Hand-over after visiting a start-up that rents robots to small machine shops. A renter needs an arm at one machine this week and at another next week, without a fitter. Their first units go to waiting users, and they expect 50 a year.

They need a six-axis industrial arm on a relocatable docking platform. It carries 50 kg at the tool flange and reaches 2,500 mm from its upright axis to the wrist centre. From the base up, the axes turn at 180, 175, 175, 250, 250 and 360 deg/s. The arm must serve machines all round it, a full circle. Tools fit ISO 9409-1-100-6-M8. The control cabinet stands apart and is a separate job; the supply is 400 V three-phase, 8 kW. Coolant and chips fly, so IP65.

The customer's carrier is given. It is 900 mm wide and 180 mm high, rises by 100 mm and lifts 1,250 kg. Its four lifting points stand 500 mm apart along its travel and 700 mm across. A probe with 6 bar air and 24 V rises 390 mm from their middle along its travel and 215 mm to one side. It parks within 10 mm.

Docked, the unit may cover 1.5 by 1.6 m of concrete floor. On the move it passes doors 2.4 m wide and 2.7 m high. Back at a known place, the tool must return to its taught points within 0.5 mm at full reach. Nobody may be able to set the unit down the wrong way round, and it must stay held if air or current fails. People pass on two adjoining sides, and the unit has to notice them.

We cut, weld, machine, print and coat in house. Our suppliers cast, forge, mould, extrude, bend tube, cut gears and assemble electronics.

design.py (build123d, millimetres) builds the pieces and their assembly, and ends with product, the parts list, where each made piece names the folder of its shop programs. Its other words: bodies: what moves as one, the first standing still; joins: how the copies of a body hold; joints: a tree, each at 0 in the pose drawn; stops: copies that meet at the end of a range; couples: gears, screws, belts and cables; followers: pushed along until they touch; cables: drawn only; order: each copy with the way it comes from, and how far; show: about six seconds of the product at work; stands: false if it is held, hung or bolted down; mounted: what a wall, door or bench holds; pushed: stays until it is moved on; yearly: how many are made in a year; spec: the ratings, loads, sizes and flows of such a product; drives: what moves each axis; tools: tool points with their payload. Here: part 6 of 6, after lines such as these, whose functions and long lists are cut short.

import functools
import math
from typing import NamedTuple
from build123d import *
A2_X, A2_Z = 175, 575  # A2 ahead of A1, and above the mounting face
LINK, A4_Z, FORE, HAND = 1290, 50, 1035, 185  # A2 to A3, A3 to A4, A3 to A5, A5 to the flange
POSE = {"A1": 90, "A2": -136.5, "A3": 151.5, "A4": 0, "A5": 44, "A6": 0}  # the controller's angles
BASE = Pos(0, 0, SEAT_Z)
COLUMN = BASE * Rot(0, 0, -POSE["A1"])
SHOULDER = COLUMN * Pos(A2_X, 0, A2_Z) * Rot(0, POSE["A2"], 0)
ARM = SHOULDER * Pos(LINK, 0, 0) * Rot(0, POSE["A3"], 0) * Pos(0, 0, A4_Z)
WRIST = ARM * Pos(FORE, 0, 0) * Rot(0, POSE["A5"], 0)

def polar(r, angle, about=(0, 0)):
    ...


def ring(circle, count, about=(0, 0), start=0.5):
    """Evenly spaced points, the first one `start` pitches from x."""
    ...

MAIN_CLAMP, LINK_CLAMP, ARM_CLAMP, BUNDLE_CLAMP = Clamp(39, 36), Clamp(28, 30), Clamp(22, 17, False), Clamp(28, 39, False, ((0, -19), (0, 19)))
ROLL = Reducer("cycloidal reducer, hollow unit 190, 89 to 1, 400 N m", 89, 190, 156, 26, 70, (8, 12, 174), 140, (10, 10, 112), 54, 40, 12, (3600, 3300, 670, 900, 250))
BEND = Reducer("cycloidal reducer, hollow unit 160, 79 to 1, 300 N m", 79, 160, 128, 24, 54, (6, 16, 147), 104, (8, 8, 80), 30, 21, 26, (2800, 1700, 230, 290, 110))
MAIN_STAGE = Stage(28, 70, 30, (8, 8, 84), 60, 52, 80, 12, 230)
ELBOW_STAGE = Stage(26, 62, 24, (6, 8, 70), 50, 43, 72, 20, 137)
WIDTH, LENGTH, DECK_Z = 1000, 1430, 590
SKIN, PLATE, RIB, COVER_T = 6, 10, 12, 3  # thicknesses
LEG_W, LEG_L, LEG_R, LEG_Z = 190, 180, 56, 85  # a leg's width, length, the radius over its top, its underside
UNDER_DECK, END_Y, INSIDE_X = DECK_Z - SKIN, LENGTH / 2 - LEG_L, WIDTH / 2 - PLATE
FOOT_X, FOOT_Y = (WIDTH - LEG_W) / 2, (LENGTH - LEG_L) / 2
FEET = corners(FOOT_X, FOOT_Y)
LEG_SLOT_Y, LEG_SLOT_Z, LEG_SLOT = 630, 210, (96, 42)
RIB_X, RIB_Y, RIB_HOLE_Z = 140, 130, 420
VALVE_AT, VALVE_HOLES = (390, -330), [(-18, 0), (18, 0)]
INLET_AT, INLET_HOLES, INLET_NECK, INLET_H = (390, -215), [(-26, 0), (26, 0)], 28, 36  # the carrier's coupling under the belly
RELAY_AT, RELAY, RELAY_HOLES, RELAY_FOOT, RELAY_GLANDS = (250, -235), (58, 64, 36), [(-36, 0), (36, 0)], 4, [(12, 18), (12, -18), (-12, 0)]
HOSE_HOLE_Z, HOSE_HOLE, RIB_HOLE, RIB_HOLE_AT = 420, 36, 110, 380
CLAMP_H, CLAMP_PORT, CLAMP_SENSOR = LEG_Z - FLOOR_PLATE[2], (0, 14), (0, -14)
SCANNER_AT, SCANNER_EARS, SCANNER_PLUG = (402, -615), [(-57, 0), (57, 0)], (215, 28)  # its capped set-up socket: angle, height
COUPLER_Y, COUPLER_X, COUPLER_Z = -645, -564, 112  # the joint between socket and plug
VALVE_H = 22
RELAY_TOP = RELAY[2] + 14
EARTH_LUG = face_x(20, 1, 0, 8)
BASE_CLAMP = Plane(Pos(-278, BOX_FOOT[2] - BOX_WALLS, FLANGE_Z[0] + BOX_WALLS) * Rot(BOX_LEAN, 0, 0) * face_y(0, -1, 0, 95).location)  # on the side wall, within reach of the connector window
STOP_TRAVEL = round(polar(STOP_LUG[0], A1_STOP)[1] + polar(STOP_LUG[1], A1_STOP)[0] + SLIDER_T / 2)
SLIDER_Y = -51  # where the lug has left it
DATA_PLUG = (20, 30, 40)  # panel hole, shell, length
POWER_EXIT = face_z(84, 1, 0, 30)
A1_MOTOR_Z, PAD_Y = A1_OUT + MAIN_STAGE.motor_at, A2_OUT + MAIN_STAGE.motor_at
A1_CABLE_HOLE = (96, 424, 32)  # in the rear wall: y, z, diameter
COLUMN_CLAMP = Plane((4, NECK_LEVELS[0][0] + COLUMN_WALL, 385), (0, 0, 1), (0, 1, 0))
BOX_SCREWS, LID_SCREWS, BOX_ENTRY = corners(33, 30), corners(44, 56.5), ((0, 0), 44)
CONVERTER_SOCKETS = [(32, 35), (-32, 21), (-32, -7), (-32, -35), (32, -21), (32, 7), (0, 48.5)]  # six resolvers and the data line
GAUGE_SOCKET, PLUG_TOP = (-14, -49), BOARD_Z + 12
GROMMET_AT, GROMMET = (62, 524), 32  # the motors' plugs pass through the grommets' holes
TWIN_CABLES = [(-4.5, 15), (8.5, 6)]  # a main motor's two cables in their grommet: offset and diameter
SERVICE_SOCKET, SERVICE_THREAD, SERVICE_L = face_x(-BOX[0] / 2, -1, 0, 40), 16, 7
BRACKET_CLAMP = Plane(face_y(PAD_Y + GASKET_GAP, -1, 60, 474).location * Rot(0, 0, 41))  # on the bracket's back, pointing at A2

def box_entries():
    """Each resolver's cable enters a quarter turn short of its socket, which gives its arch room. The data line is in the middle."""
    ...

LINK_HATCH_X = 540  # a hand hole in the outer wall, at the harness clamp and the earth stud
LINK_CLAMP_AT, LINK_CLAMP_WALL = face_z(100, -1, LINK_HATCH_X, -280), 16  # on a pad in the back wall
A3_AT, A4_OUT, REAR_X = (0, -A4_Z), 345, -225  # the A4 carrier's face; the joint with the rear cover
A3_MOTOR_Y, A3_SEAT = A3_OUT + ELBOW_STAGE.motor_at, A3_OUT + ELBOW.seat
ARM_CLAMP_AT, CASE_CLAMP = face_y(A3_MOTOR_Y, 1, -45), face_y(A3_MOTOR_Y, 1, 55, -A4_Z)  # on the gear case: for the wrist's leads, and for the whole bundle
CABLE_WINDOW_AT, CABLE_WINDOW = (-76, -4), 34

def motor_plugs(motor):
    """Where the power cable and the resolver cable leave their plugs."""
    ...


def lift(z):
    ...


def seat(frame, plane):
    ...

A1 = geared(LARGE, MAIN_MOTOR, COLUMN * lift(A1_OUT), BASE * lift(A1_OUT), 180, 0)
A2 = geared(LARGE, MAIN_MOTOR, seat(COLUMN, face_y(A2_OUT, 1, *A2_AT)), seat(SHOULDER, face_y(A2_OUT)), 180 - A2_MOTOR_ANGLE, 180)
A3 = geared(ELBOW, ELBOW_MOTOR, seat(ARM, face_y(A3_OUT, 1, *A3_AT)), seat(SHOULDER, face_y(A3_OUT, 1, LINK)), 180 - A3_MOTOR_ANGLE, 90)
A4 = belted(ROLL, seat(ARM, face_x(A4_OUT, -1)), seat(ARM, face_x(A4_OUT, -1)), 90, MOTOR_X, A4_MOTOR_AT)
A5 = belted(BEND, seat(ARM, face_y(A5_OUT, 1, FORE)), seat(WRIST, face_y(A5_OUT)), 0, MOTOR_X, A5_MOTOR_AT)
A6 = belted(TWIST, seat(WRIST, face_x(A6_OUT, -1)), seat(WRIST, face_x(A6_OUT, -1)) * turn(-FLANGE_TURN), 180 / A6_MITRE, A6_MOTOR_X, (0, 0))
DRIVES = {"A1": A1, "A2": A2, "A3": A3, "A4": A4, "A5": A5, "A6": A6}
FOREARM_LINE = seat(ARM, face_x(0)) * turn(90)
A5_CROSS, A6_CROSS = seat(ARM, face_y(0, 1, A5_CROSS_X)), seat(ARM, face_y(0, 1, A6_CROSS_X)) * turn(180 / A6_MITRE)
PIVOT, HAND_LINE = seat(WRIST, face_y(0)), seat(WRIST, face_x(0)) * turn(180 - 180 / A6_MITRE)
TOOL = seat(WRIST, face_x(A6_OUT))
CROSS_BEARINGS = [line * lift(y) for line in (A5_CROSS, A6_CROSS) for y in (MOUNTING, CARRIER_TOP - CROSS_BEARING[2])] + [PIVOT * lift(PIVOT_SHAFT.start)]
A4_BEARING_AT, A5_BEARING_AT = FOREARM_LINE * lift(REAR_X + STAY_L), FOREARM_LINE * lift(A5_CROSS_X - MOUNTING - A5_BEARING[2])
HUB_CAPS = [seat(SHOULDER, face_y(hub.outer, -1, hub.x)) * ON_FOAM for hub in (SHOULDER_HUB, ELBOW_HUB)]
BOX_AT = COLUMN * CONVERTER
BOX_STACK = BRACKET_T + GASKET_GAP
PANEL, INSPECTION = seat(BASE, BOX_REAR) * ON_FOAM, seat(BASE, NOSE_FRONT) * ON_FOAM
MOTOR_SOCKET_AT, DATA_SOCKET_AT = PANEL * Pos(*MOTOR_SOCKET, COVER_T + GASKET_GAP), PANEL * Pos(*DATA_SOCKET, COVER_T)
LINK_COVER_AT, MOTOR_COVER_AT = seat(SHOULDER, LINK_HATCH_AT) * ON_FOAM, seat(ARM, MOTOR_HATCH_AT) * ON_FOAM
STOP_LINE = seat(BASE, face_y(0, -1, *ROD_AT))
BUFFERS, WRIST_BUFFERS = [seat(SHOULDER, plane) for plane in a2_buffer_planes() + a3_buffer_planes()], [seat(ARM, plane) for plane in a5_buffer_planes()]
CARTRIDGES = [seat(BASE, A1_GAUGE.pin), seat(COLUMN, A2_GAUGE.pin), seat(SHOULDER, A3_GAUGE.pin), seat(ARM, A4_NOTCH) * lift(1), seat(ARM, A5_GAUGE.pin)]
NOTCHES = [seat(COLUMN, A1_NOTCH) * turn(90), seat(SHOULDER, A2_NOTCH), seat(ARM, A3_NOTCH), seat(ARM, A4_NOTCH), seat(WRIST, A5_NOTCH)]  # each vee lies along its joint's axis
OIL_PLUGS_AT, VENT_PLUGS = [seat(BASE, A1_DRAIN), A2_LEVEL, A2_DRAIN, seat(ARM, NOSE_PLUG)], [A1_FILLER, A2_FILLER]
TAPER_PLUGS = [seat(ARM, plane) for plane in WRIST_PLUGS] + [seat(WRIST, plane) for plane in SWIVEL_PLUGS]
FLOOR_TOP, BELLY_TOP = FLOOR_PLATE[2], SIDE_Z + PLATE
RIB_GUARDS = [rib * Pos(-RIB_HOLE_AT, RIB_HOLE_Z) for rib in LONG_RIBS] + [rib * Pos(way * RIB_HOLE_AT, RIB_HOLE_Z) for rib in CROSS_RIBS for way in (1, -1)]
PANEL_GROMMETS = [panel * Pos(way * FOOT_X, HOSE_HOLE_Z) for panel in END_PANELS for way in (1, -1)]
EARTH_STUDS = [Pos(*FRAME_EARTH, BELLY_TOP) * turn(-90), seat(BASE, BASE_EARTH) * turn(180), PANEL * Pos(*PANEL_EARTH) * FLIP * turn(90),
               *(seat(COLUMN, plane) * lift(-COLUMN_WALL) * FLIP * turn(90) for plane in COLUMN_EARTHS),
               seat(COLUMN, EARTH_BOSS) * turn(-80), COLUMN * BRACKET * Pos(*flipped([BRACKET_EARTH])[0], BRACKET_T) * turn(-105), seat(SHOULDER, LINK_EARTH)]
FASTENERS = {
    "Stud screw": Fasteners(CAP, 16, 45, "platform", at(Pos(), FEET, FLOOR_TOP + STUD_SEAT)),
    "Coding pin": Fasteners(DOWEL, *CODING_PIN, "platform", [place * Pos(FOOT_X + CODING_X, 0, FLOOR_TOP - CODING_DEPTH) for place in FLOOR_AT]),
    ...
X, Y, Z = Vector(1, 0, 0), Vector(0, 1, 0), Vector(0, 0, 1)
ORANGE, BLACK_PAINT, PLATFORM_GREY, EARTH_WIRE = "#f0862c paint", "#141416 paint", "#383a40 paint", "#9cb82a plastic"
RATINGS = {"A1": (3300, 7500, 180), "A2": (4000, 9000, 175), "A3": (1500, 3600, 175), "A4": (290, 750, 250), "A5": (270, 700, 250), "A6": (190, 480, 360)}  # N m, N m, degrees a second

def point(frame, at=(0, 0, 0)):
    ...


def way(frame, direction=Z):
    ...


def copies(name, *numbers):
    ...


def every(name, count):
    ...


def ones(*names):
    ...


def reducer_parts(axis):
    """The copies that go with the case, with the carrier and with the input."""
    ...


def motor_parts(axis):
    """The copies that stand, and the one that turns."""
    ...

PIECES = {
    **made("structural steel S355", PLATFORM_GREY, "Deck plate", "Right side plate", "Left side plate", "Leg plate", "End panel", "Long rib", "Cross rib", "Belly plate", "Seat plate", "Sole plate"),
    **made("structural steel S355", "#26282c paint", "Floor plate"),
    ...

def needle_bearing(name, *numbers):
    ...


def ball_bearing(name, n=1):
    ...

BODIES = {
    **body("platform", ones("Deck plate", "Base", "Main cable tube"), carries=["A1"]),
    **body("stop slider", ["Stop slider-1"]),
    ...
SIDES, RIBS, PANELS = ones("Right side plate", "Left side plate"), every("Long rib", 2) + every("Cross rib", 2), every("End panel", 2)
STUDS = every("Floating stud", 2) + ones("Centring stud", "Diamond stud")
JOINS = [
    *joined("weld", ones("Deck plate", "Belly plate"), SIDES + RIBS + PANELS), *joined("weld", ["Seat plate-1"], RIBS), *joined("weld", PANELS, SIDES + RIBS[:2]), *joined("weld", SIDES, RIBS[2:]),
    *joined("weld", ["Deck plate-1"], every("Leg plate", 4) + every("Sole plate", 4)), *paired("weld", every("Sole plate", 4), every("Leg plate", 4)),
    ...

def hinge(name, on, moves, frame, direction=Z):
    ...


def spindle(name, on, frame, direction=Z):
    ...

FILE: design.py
# The ranges are the controller's. A1, A2, A3 and A5 have buffers just beyond them.
# The cabinet watches A1's speed in two channels, and holds it under what its buffers take for the last 30 degrees at each end.
# Low over the platform the arm could meet it within these ranges: the cell's work envelope forbids that, and is not listed
JOINTS = [
    hinge("A1", "platform", "column", A1.case, -Z), hinge("A2", "column", "link", A2.case), hinge("A3", "link", "arm", A3.case),
    hinge("A4", "arm", "forearm", A4.case), hinge("A5", "forearm", "hand", A5.case), hinge("A6", "hand", "flange", A6.case),
    *(spindle(f"{axis} input", on, DRIVES[axis].input) for axis, on in zip(DRIVES, ("column", "column", "arm", "arm", "forearm", "hand"))),
    *(spindle(f"{axis} rotor", on, DRIVES[axis].rotor) for axis, on in zip(DRIVES, ("column", "column", "arm", "arm", "arm", "forearm"))),
    spindle("A5 tube", "forearm", A5_BEARING_AT, -Z), spindle("A5 cross shaft", "forearm", CROSS_BEARINGS[0]),
    spindle("A6 cross shaft", "forearm", CROSS_BEARINGS[2]), spindle("pivot shaft", "hand", CROSS_BEARINGS[4]),
    {"name": "A1 stop", "type": "slide", "on": "platform", "moves": "stop slider", "at": point(STOP_LINE), "axis": way(BASE, Y), "range": [side * STOP_TRAVEL - SLIDER_Y for side in (-1, 1)]},
]


def reduction(axis, sense, moved):
    """moved: 0 where the axis turns the reducer's case, 1 where it turns the carrier."""
    parts = reducer_parts(axis)
    return {"follows": f"{axis} input", "drive": axis, "ratio": sense * DRIVES[axis].unit.ratio, "between": [parts[2][0], parts[moved][0]], "unit": True}


def meshed(follows, drive, ratio, *between):
    return {"follows": follows, "drive": drive, "ratio": ratio, "between": list(between)}


def belt(follows, drive, name, *between):
    return {"follows": follows, "drive": drive, "between": list(between), "belt": name}


COUPLES = [
    reduction("A1", -1, 0), reduction("A2", -1, 1), reduction("A3", 1, 0), reduction("A4", -1, 1), reduction("A5", -1, 1), reduction("A6", -1, 1),
    meshed("A1 rotor", "A1 input", -MAIN_STAGE.wheel / MAIN_STAGE.pinion, "Main pinion-1", "Main gear wheel-1"),
    meshed("A2 rotor", "A2 input", -MAIN_STAGE.wheel / MAIN_STAGE.pinion, "Main pinion-2", "Main gear wheel-2"),
    meshed("A3 rotor", "A3 input", -ELBOW_STAGE.wheel / ELBOW_STAGE.pinion, "Elbow pinion-1", "Elbow gear wheel-1"),
    belt("A4 rotor", "A4 input", "Motor belt-1", "A4 motor pulley-1", "A4 tube pulley-1"),
    belt("A5 cross shaft", "A5 input", "A5 belt-1", "Wrist pulley-1", "A5 input pulley-1"),
    meshed("A5 tube", "A5 cross shaft", -1, "A5 tube mitre gear-1", "A5 cross mitre gear-1"),
    belt("A5 rotor", "A5 tube", "Motor belt-2", "A5 motor pulley-1", "A5 tube pulley-1"),
    meshed("pivot shaft", "A6 input", -1, "A6 mitre gear-2", "A6 mitre gear-3"),
    belt("A6 cross shaft", "pivot shaft", "A6 belt-1", "Wrist pulley-2", "Pivot pulley-1"),
    meshed("A6 rotor", "A6 cross shaft", -1, "A6 shaft mitre gear-1", "A6 mitre gear-1"),
]


def put(names, frame=Pos(), direction=Z, travel=60):
    return {"put": [names] if isinstance(names, str) else names, "from": way(frame, direction), "travel": travel}


def drive_in(*names):
    """One step for each way that these screws or pins point."""
    steps = []
    for name in names:
        lot = FASTENERS[name]
        by_way = {}
        for copy, place in zip(every(name, len(lot.places)), lot.places):
            by_way.setdefault(tuple(way(place)), []).append(copy)
        steps += [{"put": lots, "from": list(direction), "travel": lot.length + 12} for direction, lots in by_way.items()]
    return steps


def tuck_in(name, places, out, side):
    """Pieces that lie under something: each comes in sideways, then along its own axis."""
    return [{"put": [copy], "path": [[out * v for v in way(place)], [80 * v for v in side(place)]]} for copy, place in zip(every(name, len(places)), places)]


def fit(name, places, *numbers, travel=20):
    """These copies go in one by one, each along its own axis."""
    return [put(f"{name}-{n}", places[n - 1], Z, travel) for n in numbers]


def led_in(copy, frame, *moves):
    """Through an opening: the moves lead from its place outward, in a link's frame."""
    return {"put": [copy], "path": [[round(v, 3) for v in Vector(way(frame, move)) * Vector(move).length] for move in moves]}


def outward(frame):
    """The way from a frame's z axis to a place."""
    return lambda place: way(frame, (*tuple((frame.inverse() * place).position)[:2], 0))


def aside(name, steps, frame=Pos(), direction=Z, travel=300):
    """Built on the bench, then put on as one."""
    return [{"group": name, "steps": steps}, put(f"@{name}", frame, direction, travel)]


def first(*names):
    return {"put": list(names)}

def reducer(axis):
    return [copy for lot in reducer_parts(axis) for copy in lot]


def motor(axis):
    return [copy for lot in motor_parts(axis) for copy in lot]


def with_wheel(axis, wheel):
    drive = DRIVES[axis]
    return [*aside(f"{axis} gear unit", [first(*reducer(axis)), put(wheel, drive.case), *drive_in(f"{axis} wheel screw")], drive.case, -Z), *drive_in(f"{axis} case screw")]


def with_hub(axis, hub, screw, o_ring=None, washers=None, travel=160):
    drive = DRIVES[axis]
    unit = aside(f"{axis} motor", [first(*motor(axis)), put(hub, drive.rotor, -Z, 90), *drive_in(screw)], drive.stator, Z, travel)
    return [put(o_ring, drive.stator, Z, 20)] * bool(o_ring) + unit + [put(washers, drive.stator, Z, 20)] * bool(washers) + drive_in(f"{axis} motor screw")


def cable_tube(axis, tube, o_ring, liner):
    case = DRIVES[axis].case
    return aside(f"{axis} cable tube", [first(tube), put(o_ring, case, Z, 200), put(liner, case)], case, -Z, 200)


def keyed(key, line, hub, direction, screw, travel=45):
    return [put(key, line, X, 12), put(hub, line, direction, travel), *drive_in(screw)]


def wound(name):
    """An endless belt: it is hung on its flanged pulley, slid over the plain one and then tensioned"""
    return {"put": [name], "in_place": "wound"}


def idler(axis, n):
    return [put(f"{axis} idler spacer-1", ARM, Y), put([f"Idler hub-{n}", f"Idler roller-{n}"], ARM, Y), *drive_in(f"{axis} idler screw")]


WORLD, REACH = Pos(), 1250
FRAME_STEPS = [
    first(*RIBS[:2]), put(RIBS[2:], travel=350), put("Seat plate-1"), put(PANELS[0], WORLD, -Y), put(PANELS[1], WORLD, Y), put(SIDES[0], WORLD, X), put(SIDES[1], WORLD, -X),
    put(copies("Leg plate", 1, 2), WORLD, Y, 200), put(copies("Leg plate", 3, 4), WORLD, -Y, 200), put("Deck plate-1", travel=520), put(every("Sole plate", 4), WORLD, -Z), put("Belly plate-1", WORLD, -Z, 200),
    *drive_in("Clamp pin"), put(every("Clamp module", 4), WORLD, -Z), *drive_in("Clamp screw"), put(every("Lifting pad", 4), WORLD, -Z, 20),
    put("Carrier coupling-1", WORLD, -Z), *drive_in("Carrier coupling screw"),
    {"put": ["Clamp valve-1"], "path": [[0, 0, 30], [250, 0, 0]]}, *drive_in("Valve screw"),
    *(led_in(copy, WORLD, (0, 0, 70), (350, 0, 0)) for copy in ("Consent relay-1", *every("Relay screw", 2))), {"put": ["Earth stud-1"], "path": [[0, 0, 40], [-150, 0, 0]]},
    *(put(f"{name}-{k + 1}", place, Z, 18) for name, places in (("Rib grommet", RIB_GUARDS), ("Panel grommet", PANEL_GROMMETS)) for k, place in enumerate(places)),
    put(copies("Long side cover", 1, 2) + ["Short side cover-1"], WORLD, X), put(copies("Long side cover", 3, 4) + ["Short side cover-2"], WORLD, -X), *drive_in("Side cover screw"),
    put(ones("Laser scanner", "Scanner window")), *drive_in("Scanner screw"), put("Dock plug-1", WORLD, -X), *drive_in("Dock plug screw"),
]
PANEL_STEPS = [first("Connector plate-1"), put(ones("Motor socket gasket", "Data socket O-ring"), PANEL), put(ones("Motor socket", "Data socket"), PANEL), *drive_in("Motor socket screw"),
               put("Data socket nut-1", PANEL, -Z), put("Earth stud-3", PANEL, -Z), put("Earth nut-1", PANEL)]
BASE_STEPS = [
    first("Base-1"), put(ones("Cable guide", "Oil port O-ring"), travel=30), put("Earth stud-2", BASE, -Z, 15), *fit("Oil plug", OIL_PLUGS_AT, 1),
    led_in("Main harness clamp-1", BASE, (0, -55, 0), (-150, 0, 0)), *drive_in("Base clamp screw"),
    put(every("Crush sleeve", 2)), put(["Stop slider-1", *every("Stop ring", 2)]), put("Stop rod-1", BASE, Y, 310), *drive_in("Stop rod screw"),
]
TURNTABLE_STEPS = [
    first("Rotating column-1"), put("Main tube seal-1", A1.case, -Z, 200), *with_wheel("A1", "Main gear wheel-1"), *cable_tube("A1", "Main cable tube-1", "Cable tube O-ring-1", "Main tube liner-1"),
    *aside("base", BASE_STEPS, BASE, -Z, 60), *drive_in("A1 carrier screw"), put("Floor gasket-1", BASE, -Z), put("Floor cover-1", BASE, -Z), *drive_in("Floor cover screw"),
]
BRACKET_STEPS = [first("Converter bracket-1"), put(["Bracket grommet-1", "Earth stud-7"], BOX_AT), put("Bundle clamp-1", BOX_AT, -Z), *drive_in("Bracket clamp screw")]
COLUMN_STEPS = [
    led_in("Main harness clamp-2", COLUMN, (0, 5, 0), (31, 0, 65), (0, 200, 0)), *drive_in("Column clamp screw"), *fit("Mastering cartridge", CARTRIDGES, 1, 2, travel=45),
    *fit("Mastering notch", NOTCHES, 1), *fit("Earth stud", EARTH_STUDS, 4, 5, 6), *fit("Vent plug", VENT_PLUGS, 1, 2),
    put("Wall grommet-1", COLUMN, -X, 20), *fit("Oil plug", OIL_PLUGS_AT, 2, 3), *with_hub("A1", "Main pinion-1", "A1 pinion screw", "Main motor O-ring-1"),
    put("Main tube seal-2", A2.case, -Z, 200), *with_wheel("A2", "Main gear wheel-2"), *cable_tube("A2", "Main cable tube-2", "Cable tube O-ring-2", "Main tube liner-2"),
    put("Bracket gasket-1", BOX_AT), *aside("bracket", BRACKET_STEPS, BOX_AT), *drive_in("Bracket screw with thread lock"),
    put("Box gasket-1", BOX_AT), put("Converter box-1", BOX_AT, Z, 200), *drive_in("Converter box screw"), put("Box grommet-1", BOX_AT, Z, 100),
    put("Service socket O-ring-1", seat(BOX_AT, SERVICE_SOCKET), Z, 15), put("Service socket-1", seat(BOX_AT, SERVICE_SOCKET), Z, 15), put(every("Board standoff", 4), BOX_AT, Z, 90), put("Converter board-1", BOX_AT), *drive_in("Board screw"),
    put("Lid gasket-1", BOX_AT), put("Converter lid-1", BOX_AT), *drive_in("Converter lid screw"), *with_hub("A2", "Main pinion-2", "A2 pinion screw", "Main motor O-ring-2"),
]
LINK_STEPS = [
    first("Link arm-1"), led_in("Link harness clamp-1", SHOULDER, (0, 0, -75), (0, -130, 0)), *drive_in("Link clamp screw"), *fit("Earth stud", EARTH_STUDS, 8, travel=160),
    put(copies("Cable guide", 2, 3) + ["Oil port O-ring-2"], SHOULDER, Y, 30), *fit("Mastering notch", NOTCHES, 2), *fit("Mastering cartridge", CARTRIDGES, 3, travel=60),
    *fit("Buffer", BUFFERS, 1, 2, 3, 4), *drive_in("Buffer screw"),
]
ELBOW_STEPS = [
    first("Gear case-1"), *fit("Mastering notch", NOTCHES, 3), put("Elbow tube seal-1", A3.case, -Z, 120), *with_wheel("A3", "Elbow gear wheel-1"), put(["Arm harness clamp-1", "Bundle clamp-2"], ARM, Y),
    *drive_in("Arm clamp screw", "Case clamp screw"), *cable_tube("A3", "Elbow cable tube-1", "Cable tube O-ring-3", "Elbow tube liner-1"), put("Small oil plug-1", ARM, Z, 15), put("Small oil plug-2", ARM, -Z, 15),
]
INNER_TUBE_STEPS = [
    first("A5 drive tube-1"), put("Guide bush-1", FOREARM_LINE, -Z, 400), put("Guide bush-2", FOREARM_LINE, Z, 400), put(needle_bearing("Shaft"), FOREARM_LINE, -Z), put("A6 shaft seal-1", FOREARM_LINE),
    *drive_in("Guide bush screw"), *keyed("A5 tube key-1", FOREARM_LINE, "A5 tube pulley-1", -Z, "A5 tube pulley screw"),
]
TUBE_STEPS = [
    first("A4 drive tube-1"), put(needle_bearing("Tube", 1), FOREARM_LINE, -Z), put(needle_bearing("Tube", 2), FOREARM_LINE),
    *aside("rear bearing", [first("Rear bearing plate-1"), put(ball_bearing("A4 tube"), FOREARM_LINE, -Z)], FOREARM_LINE, -Z, 60),
    put("A4 tube spacer-1", FOREARM_LINE, -Z), *keyed("A4 tube key-1", FOREARM_LINE, "A4 tube pulley-1", -Z, "A4 tube pulley screw"), put("A4 tube key-2", FOREARM_LINE, X, 12),
    put(every("Stay", 3), FOREARM_LINE, -Z, 20), *drive_in("Rear bearing plate screw"), *aside("inner tube", INNER_TUBE_STEPS, FOREARM_LINE, -Z, REACH),
]
# The A6 motor goes on last: until the front bearings are pressed, an anvil reaches the rear ends of tube and shaft through its seat in the motor plate.
LONG_SHAFT_STEPS = [first("A6 drive shaft-1"), *keyed("Small key-1", FOREARM_LINE, "Coupling-1", -Z, "Coupling shaft screw")]
A6_MOTOR_STEPS = [put("Motor spacer-1", FOREARM_LINE, -Z, 200), put(motor("A6"), FOREARM_LINE, -Z, 160), put("Coupling motor screw-1", FOREARM_LINE, X, 60), *drive_in("A6 motor screw")]
CASSETTE_STEPS = [
    first("Motor plate-1"), put("Window grommet-1", ARM, -X, 20), *with_hub("A4", "A4 motor pulley-1", "A4 motor pulley screw", washers=every("Motor washer", 4)),
    *with_hub("A5", "A5 motor pulley-1", "A5 motor pulley screw", washers=copies("Motor washer", 5, 6, 7, 8)),
    wound("Motor belt-2"), wound("Motor belt-1"), *aside("drive tubes", TUBE_STEPS, FOREARM_LINE, Z, 80), *drive_in("Stay screw"),
]
# Each cross shaft is pressed into its inner bearing, whose ring stands on the anvil. Then the shaft's own end stands there, and a sleeve on both rings presses the outer bearing home.
BEVEL_STEPS = [
    first("Bevel carrier-1"), put(ball_bearing("Wrist", 1), ARM, -Y), put(ball_bearing("Wrist", 3), ARM, -Y), put(every("Cross shaft seal", 2), ARM, Y),
    put(ones("A5 cross shaft", "A6 cross shaft"), ARM, Y, 100), put(ball_bearing("Wrist", 2), ARM, Y), put(ball_bearing("Wrist", 4), ARM, Y),
    *keyed("Key-1", A5_CROSS, "A5 cross mitre gear-1", -Z, "A5 cross gear screw"), *keyed("Key-3", A6_CROSS, "A6 mitre gear-1", -Z, "A6 cross gear screw"),
]
TWIST_STEPS = [first("A6 input shaft-1"), put("Key-8", HAND_LINE, X, 12), put(reducer("A6"), HAND_LINE), *drive_in("A6 input screw")]
SWIVEL_STEPS = [
    put("A5 carrier O-ring-1", ARM, -Y), *aside("swivel", [first("Swivel housing-1"), put(ball_bearing("A6 input"), HAND_LINE, Z, 110), *fit("Mastering notch", NOTCHES, 5), *fit("Wrist oil plug", TAPER_PLUGS, 3, 4)], ARM, -Y, 200),
    put(every("A5 carrier washer", BEND.carrier_screws[1]), ARM, -Y, 150), *drive_in("A5 carrier screw"), *aside("A6 gear unit", TWIST_STEPS, HAND_LINE, Z, 160), *drive_in("A6 case screw"),
    led_in("A6 input spacer-1", WRIST, (-36, 0, 0), (0, -140, 0)), put("Key-7", HAND_LINE, X, 12), led_in("A6 mitre gear-3", WRIST, (-30, 0, 0), (0, -140, 0)), *drive_in("A6 input gear screw"),
    put("Tool flange O-ring-1", TOOL), put("Tool flange-1", TOOL), *drive_in("Tool flange screw with thread lock"),
]
PIVOT_STEPS = [first("Swivel cap-1"), *aside("pivot shaft", [first("Pivot shaft-1"), put(ball_bearing("Wrist", 5), PIVOT, -Z)], PIVOT, Z, 60),
               *keyed("Key-5", PIVOT, "A6 mitre gear-2", Z, "Pivot gear screw", 200)]
FRONT_BEARING_STEPS = [first("Front bearing plate-1"), put("A5 tube seal-1", ARM, -X), put(ball_bearing("A5 tube"), ARM, X), *drive_in("Front plate pin"), put(every("Long stay", 3), ARM, X, 20),
                       put(every("Long stay washer", 3), ARM, -X), *drive_in("Long stay screw")]
ARM_STEPS = [
    first("Arm housing-1"), put("Breather-1", ARM, -Z, 15), *drive_in("Nose screw", "Gear case pin", "Motor plate pin", "Gauge bracket pin"), *aside("elbow drive", ELBOW_STEPS, ARM, -Y), *drive_in("Gear case screw"),
    put(reducer("A4"), ARM, X, 100), *drive_in("A4 case screw"), *aside("wrist drive", CASSETTE_STEPS, ARM, -X, REACH), *drive_in("Motor plate screw"),
    put("A4 input screw-1", ARM, Z, 120), *fit("Oil plug", OIL_PLUGS_AT, 4), *with_hub("A3", "Elbow pinion-1", "A3 pinion screw", "Elbow motor O-ring-1", travel=300),
    put("Forearm tube-1", ARM, X, 560), put(every("A4 carrier washer", ROLL.carrier_screws[1]), ARM, X, 400), *drive_in("A4 carrier screw"), *fit("Mastering notch", NOTCHES, 4),
    put("Gauge bracket-1", ARM, -Y), *drive_in("Gauge bracket screw"), *fit("Mastering cartridge", CARTRIDGES, 4), *aside("front bearing", FRONT_BEARING_STEPS, ARM, X, 150),
    *keyed("A5 tube key-2", FOREARM_LINE, "A5 tube mitre gear-1", Z, "A5 tube gear screw", 120), *aside("long shaft", LONG_SHAFT_STEPS, FOREARM_LINE, -Z, REACH),
    *aside("shaft bearing", [first("Shaft bearing plate-1"), put(ball_bearing("A6 shaft"), ARM, X)], ARM, X),
    *drive_in("Shaft bearing plate screw"), put("Gear shim-1", ARM, X), *keyed("Small key-2", FOREARM_LINE, "A6 shaft mitre gear-1", Z, "A6 shaft gear screw"), *A6_MOTOR_STEPS,
    put("Front plate O-ring-1", ARM, X, 150), put("Wrist body-1", ARM, X, 150), *tuck_in("Wrist screw", FASTENERS["Wrist screw"].places, 45, outward(FOREARM_LINE)),
    *fit("Wrist oil plug", TAPER_PLUGS, 1, 2), *fit("Wrist buffer", WRIST_BUFFERS, 1, 2),
    *aside("bevels", BEVEL_STEPS, ARM, Y, 110), *drive_in("Bevel carrier screw"),
    put([*reducer("A5"), "A5 input seal-1"], ARM, -Y, 130), *drive_in("A5 case screw"), put(needle_bearing("Pivot"), ARM, Y), put("Pivot seal-1", ARM, Y), *SWIVEL_STEPS, *fit("Mastering cartridge", CARTRIDGES, 5, travel=35),
    *aside("pivot", PIVOT_STEPS, ARM, -Y, 250), *drive_in("Swivel cap screw"), put(ones("A5 cross spacer", "A6 cross spacer"), ARM, Y),
    put("Key-2", A5_CROSS, X, 12), put("Wrist pulley-1", A5_CROSS), *tuck_in("A5 cross pulley screw", FASTENERS["A5 cross pulley screw"].places, 32, lambda place: way(ARM, Y)), put("A5 input pulley-1", PIVOT), *drive_in("A5 input pulley screw"),
    wound("A5 belt-1"), *idler("A5", 1), *keyed("Key-4", A6_CROSS, "Wrist pulley-2", Z, "A6 cross pulley screw"), *keyed("Key-6", PIVOT, "Pivot pulley-1", Z, "Pivot pulley screw"), wound("A6 belt-1"), *idler("A6", 2),
    put(every("Pulley washer", 3), ARM, Y), *drive_in("A5 cross end screw", "A6 cross end screw", "Pivot end screw"), put("Wrist gasket-1", ARM, Y), put("Wrist cover-1", ARM, Y), *drive_in("Wrist cover screw"),
]
ORDER = [
    first(*every("Floor plate", 2)), put(every("Floor anchor", 8)), put(STUDS), *drive_in("Stud screw", "Coding pin"), put("Dock socket-1"), *drive_in("Dock socket screw"),
    *aside("platform", FRAME_STEPS, travel=100), *drive_in("Base pin"), *aside("turntable", TURNTABLE_STEPS, travel=100),
    *(step for name in ("Base washer", "Base bolt") for step in tuck_in(name, FASTENERS["Base bolt"].places, 60, lambda place: way(BASE, Y * place.position.Y))), *COLUMN_STEPS,
    *aside("link", LINK_STEPS, SHOULDER, -Y, 150), *drive_in("A2 carrier screw"), *aside("arm", ARM_STEPS, SHOULDER, Y, 150), *drive_in("A3 carrier screw"),
    put("Link hatch gasket-1", LINK_COVER_AT), put("Link hatch cover-1", LINK_COVER_AT), *drive_in("Link hatch screw"),
    put("Motor hatch gasket-1", MOTOR_COVER_AT), put("Motor hatch cover-1", MOTOR_COVER_AT), *drive_in("Motor hatch screw"),
    put(ones("Shoulder gasket", "Elbow gasket"), HUB_CAPS[0], Z, 200), put("Shoulder cap-1", HUB_CAPS[0], Z, 200), put("Elbow cap-1", HUB_CAPS[1]), *drive_in("Shoulder cap screw", "Elbow cap screw"),
    put("Rear gasket-1", ARM, -X, 280), put("Rear cover-1", ARM, -X, 280), *drive_in("Rear cover screw"), put("Hatch gasket-1", ARM), put("Hatch cover-1", ARM), *drive_in("Hatch screw"),
    put("Connector gasket-1", PANEL), *aside("connector panel", PANEL_STEPS, PANEL, Z, 40), *drive_in("Connector plate screw"),
    put("Inspection gasket-1", INSPECTION), put("Inspection cover-1", INSPECTION), *drive_in("Inspection cover screw"),
]
FRAMES = {"platform": BASE, "column": COLUMN, "link": SHOULDER, "arm": ARM}


def via(body, *stations, strand=(0, 0), side=Y, frame=None):
    """Points (place, heading) in a link's frame, for the strand that lies so far off the middle of its bundle. The bundle bends without twist."""
    frame, points, last = frame or FRAMES[body], [], Vector(stations[0][1]).normalized()
    across = (side - last * side.dot(last)).normalized()
    for place, heading in stations:
        heading = Vector(heading).normalized()
        across, last = across - (last + heading) * (across.dot(heading) / (1 + last.dot(heading))), heading
        points.append([body, point(frame, Vector(place) + across * strand[0] + heading.cross(across) * strand[1]), way(frame, heading)])
    return points


def into(body, frame, strand=(0, 0), sense=-1):
    """A cable's end at a plug whose mouth looks along z."""
    return [[body, point(frame, (*strand, 0)), way(frame, sense * Z)]]


def plug_of(axis, body, which):
    return into(body, seat(DRIVES[axis].stator, motor_plugs(DRIVES[axis].motor)[which]))


def in_clamp(foot, clamp, sense=1):
    return [(foot.offset(clamp.middle).origin + foot.x_dir * sense * along, sense * foot.x_dir) for along in (-5, 5)]


# Every cable is gripped in a clamp before and after each axis that it passes, and twists and slides freely in the tube between them:
# at least 1.2 m for A1's 185 degrees each way, 0.9 m for A2's 118 and 0.95 m for A3's 143. That is 155 degrees a metre at most, in cable made for 180.
BASE_LOOP = [((-170, 38, 70), (1, 0.1, -0.35)), ((-85, 104, 53), (1, 0.85, 0)), ((0, 135, 53), X), ((135, 0, 53), -Y), ((10, -132, 53), -X), ((-80, -70, 54), (-0.15, 1, 0.05)), ((-45, -10, 70), (0.8, 0.4, 0.45)), ((0, 0, 140), Z)]
MAIN_BUNDLE = {"A1": ((7.7, 0), 15), "A2": ((-7.7, 0), 15), "A3": ((0, 11), 11), "A4": ((0, -9), 8), "A5": ((8.2, -11.8), 8), "A6": ((-8.2, -11.8), 8), "data": ((9.8, 11.6), 8),
               "earth": ((-9.8, 11.6), 5)}  # each strand's place and diameter
UPPER_BUNDLE = {"A3": ((0, 0), polar(9, 312)), "A4": (polar(9.7, 130), polar(9, 354)), "A5": (polar(9.7, 180), polar(9, 36)), "A6": (polar(9.7, 230), polar(9, 80))}  # power and resolver
UPPER_EARTH, WRIST_BUNDLE = polar(9, 272), {"A4": (112, 308), "A5": (180, 0), "A6": (248, 52)}


def through_a1(name):
    strand = MAIN_BUNDLE[name][0]
    terminal = {"data": (0, 0), "earth": (-36, 8)}.get(name, (2 * strand[0], strand[1]))
    start = via("platform", ((0, 0, -18), -Z), strand=terminal, side=-Y, frame=DATA_SOCKET_AT if name == "data" else MOTOR_SOCKET_AT)
    return start + via("platform", *in_clamp(BASE_CLAMP, MAIN_CLAMP), *BASE_LOOP, strand=strand, side=-Z) + via("column", ((0, 0, 335), Z), *in_clamp(COLUMN_CLAMP, MAIN_CLAMP), strand=strand, side=-X)


def from_converter(k):
    """Socket k of the board: six resolvers, then the data line, whose arch stands over theirs."""
    socket, entry = Vector(CONVERTER_SOCKETS[k]), Vector(BOX_ENTRY[0]) + Vector(box_entries()[k][0])
    foot = Z * (PLUG_TOP + (8 if k < 6 else 22))
    crown = (socket + entry) / 2 + foot + Z * (entry - socket).length / 2
    return via("column", (socket + Z * PLUG_TOP, Z), (socket + foot, Z), (crown, entry - socket), (entry + foot, -Z), (entry - Z * (BOX_STACK + 3), -Z), frame=BOX_AT)


def to_link(strand):
    """From the bracket's clamp through A2 to the link's clamp."""
    up = via("column", *in_clamp(BRACKET_CLAMP, BUNDLE_CLAMP), ((143, 103, 547), BRACKET_CLAMP.x_dir), ((A2_X, 62, A2_Z), -Y), strand=strand)
    return up + via("link", ((0, -112, 0), -Y), ((42, -154, 0), X), ((130, -155, 0), (1, -0.15, 0)), ((350, -255, 35), (1, -0.3, 0.25)), *in_clamp(LINK_CLAMP_AT, LINK_CLAMP), strand=strand, side=-Z)


def to_elbow(strand, *onward):
    """On up the link, through A3 and the gear case's clamp."""
    link = via("link", ((950, -284, 30), (1, 0, -0.15)), ((LINK - 42, -289, 0), X), ((LINK, -247, 0), Y), strand=strand, side=Vector(0, -1, -0.6))
    return to_link(strand) + link + via("arm", ((0, A3_MOTOR_Y - 4, -A4_Z), Y), *in_clamp(CASE_CLAMP, BUNDLE_CLAMP, -1), *onward, strand=strand, side=-X)


# Behind that clamp the A3 motor's leads loop down, with slack to draw the motor out of its hatch; the wrist's loop up.
ELBOW_LOOP, WRIST_LOOP = [((98, -50, -88), -Z), ((60, -46, -126), -X)], [((98, -55, -12), Z), ((60, -64, 26), (-1, -0.15, 0))]


def to_wrist_motor(axis, which, strand):
    """Through the arm's clamp and the motor plate, and back into the plug. A5's leads cross behind the A6 motor."""
    motor_plug, r = plug_of(axis, "arm", which), 25
    end = (ARM.inverse() * Pos(*motor_plug[0][1])).position
    turn_x = end.X - 28 * (axis == "A5")
    run = via("arm", *in_clamp(ARM_CLAMP_AT, ARM_CLAMP), ((REAR_X, *CABLE_WINDOW_AT), -X), ((turn_x, *CABLE_WINDOW_AT), -X), strand=strand)
    start, end = (ARM.inverse() * Pos(*run[-1][1])).position, Vector(turn_x, end.Y, end.Z)
    across = (end - start).normalized()
    bends = [start + across * r - X * r, end - across * r - X * r] if (end - start).length > 2 * r + 8 else [(start + end) / 2 - X * r]
    return run + via("arm", *((p, across) for p in bends), side=X) + motor_plug


def cable(d, through, finish="black rubber"):
    return {"d": d, "finish": finish, "through": through}


def on_platform(*stations, strand=(0, 0)):
    return via("platform", *stations, strand=strand, side=Vector(0.3, 0.2, 1), frame=WORLD)


def back_along(points):
    return [[body, place, [-v for v in heading]] for body, place, heading in points[::-1]]


def earth_lug(body, n, sense=-1):
    return into(body, seat(EARTH_STUDS[n - 1], EARTH_LUG), sense=sense)


def harness():
    cables = []
    (thick, power), (thin, signal) = TWIN_CABLES
    wall_hole = lambda off: via("column", ((-20, *A1_CABLE_HOLE[:2]), -X), ((-46, *A1_CABLE_HOLE[:2]), -X), strand=(off, 0), side=Z)
    grommet = lambda off: via("column", ((GROMMET_AT[0], PAD_Y - 4, GROMMET_AT[1]), Y), ((GROMMET_AT[0], PAD_Y + 10, GROMMET_AT[1]), Y), strand=(-off, 0), side=Z)
    across = lambda strand: via("column", ((14, 50, 436), (0.3, 0.95, 0.15)), strand=strand, side=-BRACKET_CLAMP.x_dir)
    over = via("column", ((-7, -2, 466), (0.3, -0.2, 0.9)), ((20, 39, 520), (0.2, 0.95, 0.1)), ((29, 98, 469), -Z))
    cables.append(cable(power, through_a1("A1") + over + wall_hole(thick) + plug_of("A1", "column", 0)))
    cables.append(cable(signal, from_converter(0) + wall_hole(thin) + plug_of("A1", "column", 1)))
    cables.append(cable(power, through_a1("A2") + via("column", ((35, 24, 459), (-0.1, 0.65, 0.9)), ((49, 89, 509), (0.6, 0.95, 0.6))) + grommet(thick) + plug_of("A2", "column", 0)))
    cables.append(cable(signal, from_converter(1) + via("column", ((26, 108, 496), (0.65, 0, 0.75))) + grommet(thin) + plug_of("A2", "column", 1)))
    for k, (axis, strands) in enumerate(UPPER_BUNDLE.items()):
        for which, start in enumerate((through_a1(axis) + across(strands[0]), from_converter(k + 2))):
            loop, end = (ELBOW_LOOP, plug_of(axis, "arm", which)) if axis == "A3" else (WRIST_LOOP, to_wrist_motor(axis, which, polar(7.2, WRIST_BUNDLE[axis][which])))
            cables.append(cable(signal if which else MAIN_BUNDLE[axis][1], start + to_elbow(strands[which], *loop) + end))
    cables.append(cable(MAIN_BUNDLE["data"][1], through_a1("data") + via("column", ((-21, 10, 465), (0.3, 1.1, 1))) + back_along(from_converter(6))))
    gauge = via("column", ((*GAUGE_SOCKET, PLUG_TOP), Z), ((-20, -22, 44), (-0.1, 1, -0.1)), frame=BOX_AT) + into("column", seat(BOX_AT, SERVICE_SOCKET) * lift(-SERVICE_L), sense=1)
    starts = [via("platform", ((0, 48, -18), -Z), frame=MOTOR_SOCKET_AT), earth_lug("platform", 3, 1)]
    earths = [start + via("platform", ((-240, y, 128), X)) + earth_lug("platform", 2) for start, y in zip(starts, (4, -24))]
    earths.append(through_a1("earth") + earth_lug("column", 4))
    rise, turn_back = via("column", ((38, -8, 408), Y), side=X) + across(UPPER_EARTH), via("link", ((LINK_HATCH_X + 52, -252, 35), (0, 0.45, -0.9)), side=X)
    earths.append(earth_lug("column", 5, 1) + rise + to_link(UPPER_EARTH) + turn_back + earth_lug("link", 8))
    earths.append(earth_lug("column", 6, 1) + via("column", ((138, 151, 493), (-1, 0.1, -0.25))) + earth_lug("column", 7))
    return [*cables, cable(3, gauge), *(cable(5, earth, EARTH_WIRE) for earth in earths)]


def platform_lines():
    front, hole, rib = PLATE / 2 - END_Y, HOSE_HOLE_Z, RIB_HOLE_Z
    across = lambda strand: on_platform(((RIB_X, -RIB_HOLE_AT, rib), -X), ((-RIB_X, -RIB_HOLE_AT, rib), -X), strand=strand)
    to_front_left = lambda strand: across(strand) + on_platform(((-330, -390, rib), (-1, -0.3, 0)), ((-FOOT_X, front, hole), -Y), strand=strand)
    down_leg = lambda strand: on_platform(((-440, -LEG_SLOT_Y, 310), -Z), ((-WIDTH / 2, -LEG_SLOT_Y, LEG_SLOT_Z), -X), strand=strand)
    to_dock = lambda strand: to_front_left(strand) + down_leg(strand)
    fitting = lambda u, v: on_platform(((VALVE_AT[0] + u, VALVE_AT[1] + v, BELLY_TOP + VALVE_H + 12), Z))
    inlet = lambda u: on_platform(((INLET_AT[0] + u, INLET_AT[1], BELLY_TOP + 4), -Z))
    gland = lambda k: on_platform(((RELAY_AT[0] + RELAY_GLANDS[k][0], RELAY_AT[1] + RELAY_GLANDS[k][1], BELLY_TOP + RELAY_TOP), Z))
    down = lambda k, port, height=290: on_platform(((FEET[k][0] + port[0], FEET[k][1] + port[1], height), -Z), ((FEET[k][0] + port[0], FEET[k][1] + port[1], LEG_Z + 14), -Z))
    up = lambda k, height=290: back_along(down(k, CLAMP_SENSOR, height))
    to_rear = lambda side, off: on_platform(((side * RIB_HOLE_AT, -RIB_Y, rib), Y), ((side * RIB_HOLE_AT, RIB_Y, rib), Y), ((side * FOOT_X, -front, hole), Y), strand=(off, 0))
    from_front_right = lambda x, z: on_platform(((FOOT_X + x, front, hole + z), Y), ((300, -385, rib + z), (-1, 0.1, 0)))
    lanes, air = ring(18, 6), "#2a62c8 plastic"
    lines = [
        cable(8, fitting(36, 10) + to_rear(1, -5) + down(0, CLAMP_PORT), air), cable(8, fitting(-36, 10) + across((22, 0)) + to_rear(-1, -5) + down(1, CLAMP_PORT), air),
        cable(8, fitting(-36, -10) + to_front_left(lanes[0]) + down(2, CLAMP_PORT), air), cable(8, fitting(36, -10) + on_platform(((FOOT_X + 7, front, hole), -Y)) + down(3, CLAMP_PORT), air),
        cable(8, fitting(0, 0) + on_platform(((VALVE_AT[0] + 3, -275, 345), Y)) + inlet(6), air),
        cable(5, gland(0) + on_platform(((322, INLET_AT[1], 355), X)) + inlet(-6)),
        cable(5, gland(1) + on_platform(((293, -292, 355), (0.6, -0.8, 0)), ((VALVE_AT[0] - 66, VALVE_AT[1], BELLY_TOP + 53), -Z))),
        cable(6, gland(2) + on_platform(((215, -330, 410), (-0.4, -0.9, 0.3))) + to_dock(lanes[5])),
        cable(7, on_platform(((*SCANNER_AT, DECK_Z), -Z)) + from_front_right(-7, 0) + to_dock(lanes[3])),
        cable(5, up(0) + back_along(to_rear(1, 6)) + on_platform(((290, -365, rib + 10), (-1, -0.3, 0))) + to_dock(lanes[1])),
        cable(5, up(1) + back_along(to_rear(-1, 6)) + on_platform(((-FOOT_X, front, hole), -Y), strand=lanes[2]) + down_leg(lanes[2])),
        cable(5, up(2, 150) + on_platform(((-460, -LEG_SLOT_Y, LEG_SLOT_Z - 22), -X), ((-WIDTH / 2, -LEG_SLOT_Y, LEG_SLOT_Z - 22), -X))),
        cable(5, up(3) + from_front_right(0, 9) + to_dock(lanes[4])),
        cable(5, into("platform", seat(EARTH_STUDS[0], EARTH_LUG), sense=1) + on_platform(((-FOOT_X, -460, 345), Z), ((-FOOT_X, front, hole), -Y)) + down_leg((0, 0)), EARTH_WIRE),
    ]
    for start, d, x, z in ((seat(MOTOR_SOCKET_AT, POWER_EXIT), 28, -COUPLER_X + 8, 190), (DATA_SOCKET_AT * lift(DATA_PLUG[2]), 10, -COUPLER_X - 30, 200)):
        loop = on_platform(((-x + 10, -40, DECK_Z + 30), (0, -0.25, -1)), ((-x, -260, 300), (0, -1, -0.7)), ((-x, COUPLER_Y + 45, z - 20), -Y))
        lines.append(cable(d, into("platform", start, sense=1) + loop))
    return lines


def show_at(seconds, **angles):
    return {"move": {axis: angle - POSE[axis] for axis, angle in angles.items()}, "seconds": seconds}


product = {
    "name": "Six-axis industrial robot arm on a relocatable docking platform",
    "yearly": 50,
    "pieces": PIECES,
    "bodies": BODIES,
    "joins": JOINS,
    "joints": JOINTS,
    "couples": COUPLES,
    "followers": [{"joint": "A1 stop", "between": ["Stop slider-1", "Rotating column-1"], "pushed": True}],
    "stops": [{"joint": "A1 stop", "at": side * STOP_TRAVEL - SLIDER_Y, "between": ["Stop slider-1", ring_copy]} for side, ring_copy in zip((1, -1), every("Stop ring", 2))],
    "drives": [{"joint": axis, "by": [motor_parts(axis)[0][0], motor_parts(axis)[1][0]], "rated": rated, "peak": peak, "speed": speed, "brake": True,
                **({"with": "A4"} if axis in ("A5", "A6") else {})} for axis, (rated, peak, speed) in RATINGS.items()],
    "tools": [{"on": "Tool flange-1", "at": point(WRIST, (HAND, 0, 0)), "payload_kg": 50}],
    # The cabinet stands apart, and its lines come through the dock. They are dead until the dock's lagging pilot contact has closed:
    #   six servo drives on a 600 V link, 50 A peak for A1 and A2, 25 A for A3, 10 A for A4 to A6: thick outer cable, motor socket, one cable to each motor;
    #   the cores are 4 mm2 for A1 and A2 (22 A continuous), 1.5 mm2 for A3 (10 A) and 0.75 mm2 for A4 to A6 (4 A), insulated for 90 C;
    #   24 V 6 A for the brakes, one output to each, in the same cables; the stop buttons on pendant and cell take both away, in two channels;
    #   24 V 0.5 A and the data line for the converter board: thin outer cable, data socket, data cable; the board reads each motor's resolver and PTC by its own cable;
    #   24 V 0.5 A and two safe outputs for the scanner;
    #   24 V 0.2 A for the clamps' sensors, one lead to each: drives and brakes get power only while all four report locked (one channel) and seated (the other);
    #   24 V 0.1 A for the consent relay, in two channels with read-back: the cabinet sets it only with the arm at rest in its transport pose, POSE, and resets it before the drives get power;
    #   protective earth, green and yellow, 6 mm2: from the dock to the frame's stud; from the motor socket to its plate, the base and the column; from the column to the link and to the converter's bracket;
    #   the arm housing has it by the core in each of its four motors' cables.
    # The valve's 6 bar and 24 V come only from the carrier, through the coupling under the belly, and the 24 V pass the consent relay, which stays set while the dock is parted.
    # So the clamps open only with the arm folded and the carrier under the platform, and lock when air or current fails.
    "cables": harness() + platform_lines(),
    "order": ORDER,
    "show": [
        show_at(1.6, A1=45, A2=-75, A3=95, A5=70),
        show_at(1, A2=-40, A3=80, A5=50, A6=90),
        show_at(1.6, A1=135, A2=-80, A3=70, A4=90, A5=-85, A6=-270),
        show_at(1.8, **POSE),
    ],
    "stands": False,
    "mounted": every("Floor plate", 2) + every("Floor anchor", 8),
    "spec": {"grams": 1120000, "volts": 400, "watts": 8000, "ip": 65, "mates": [["Tool flange-1", "PCD 100"]]},
}
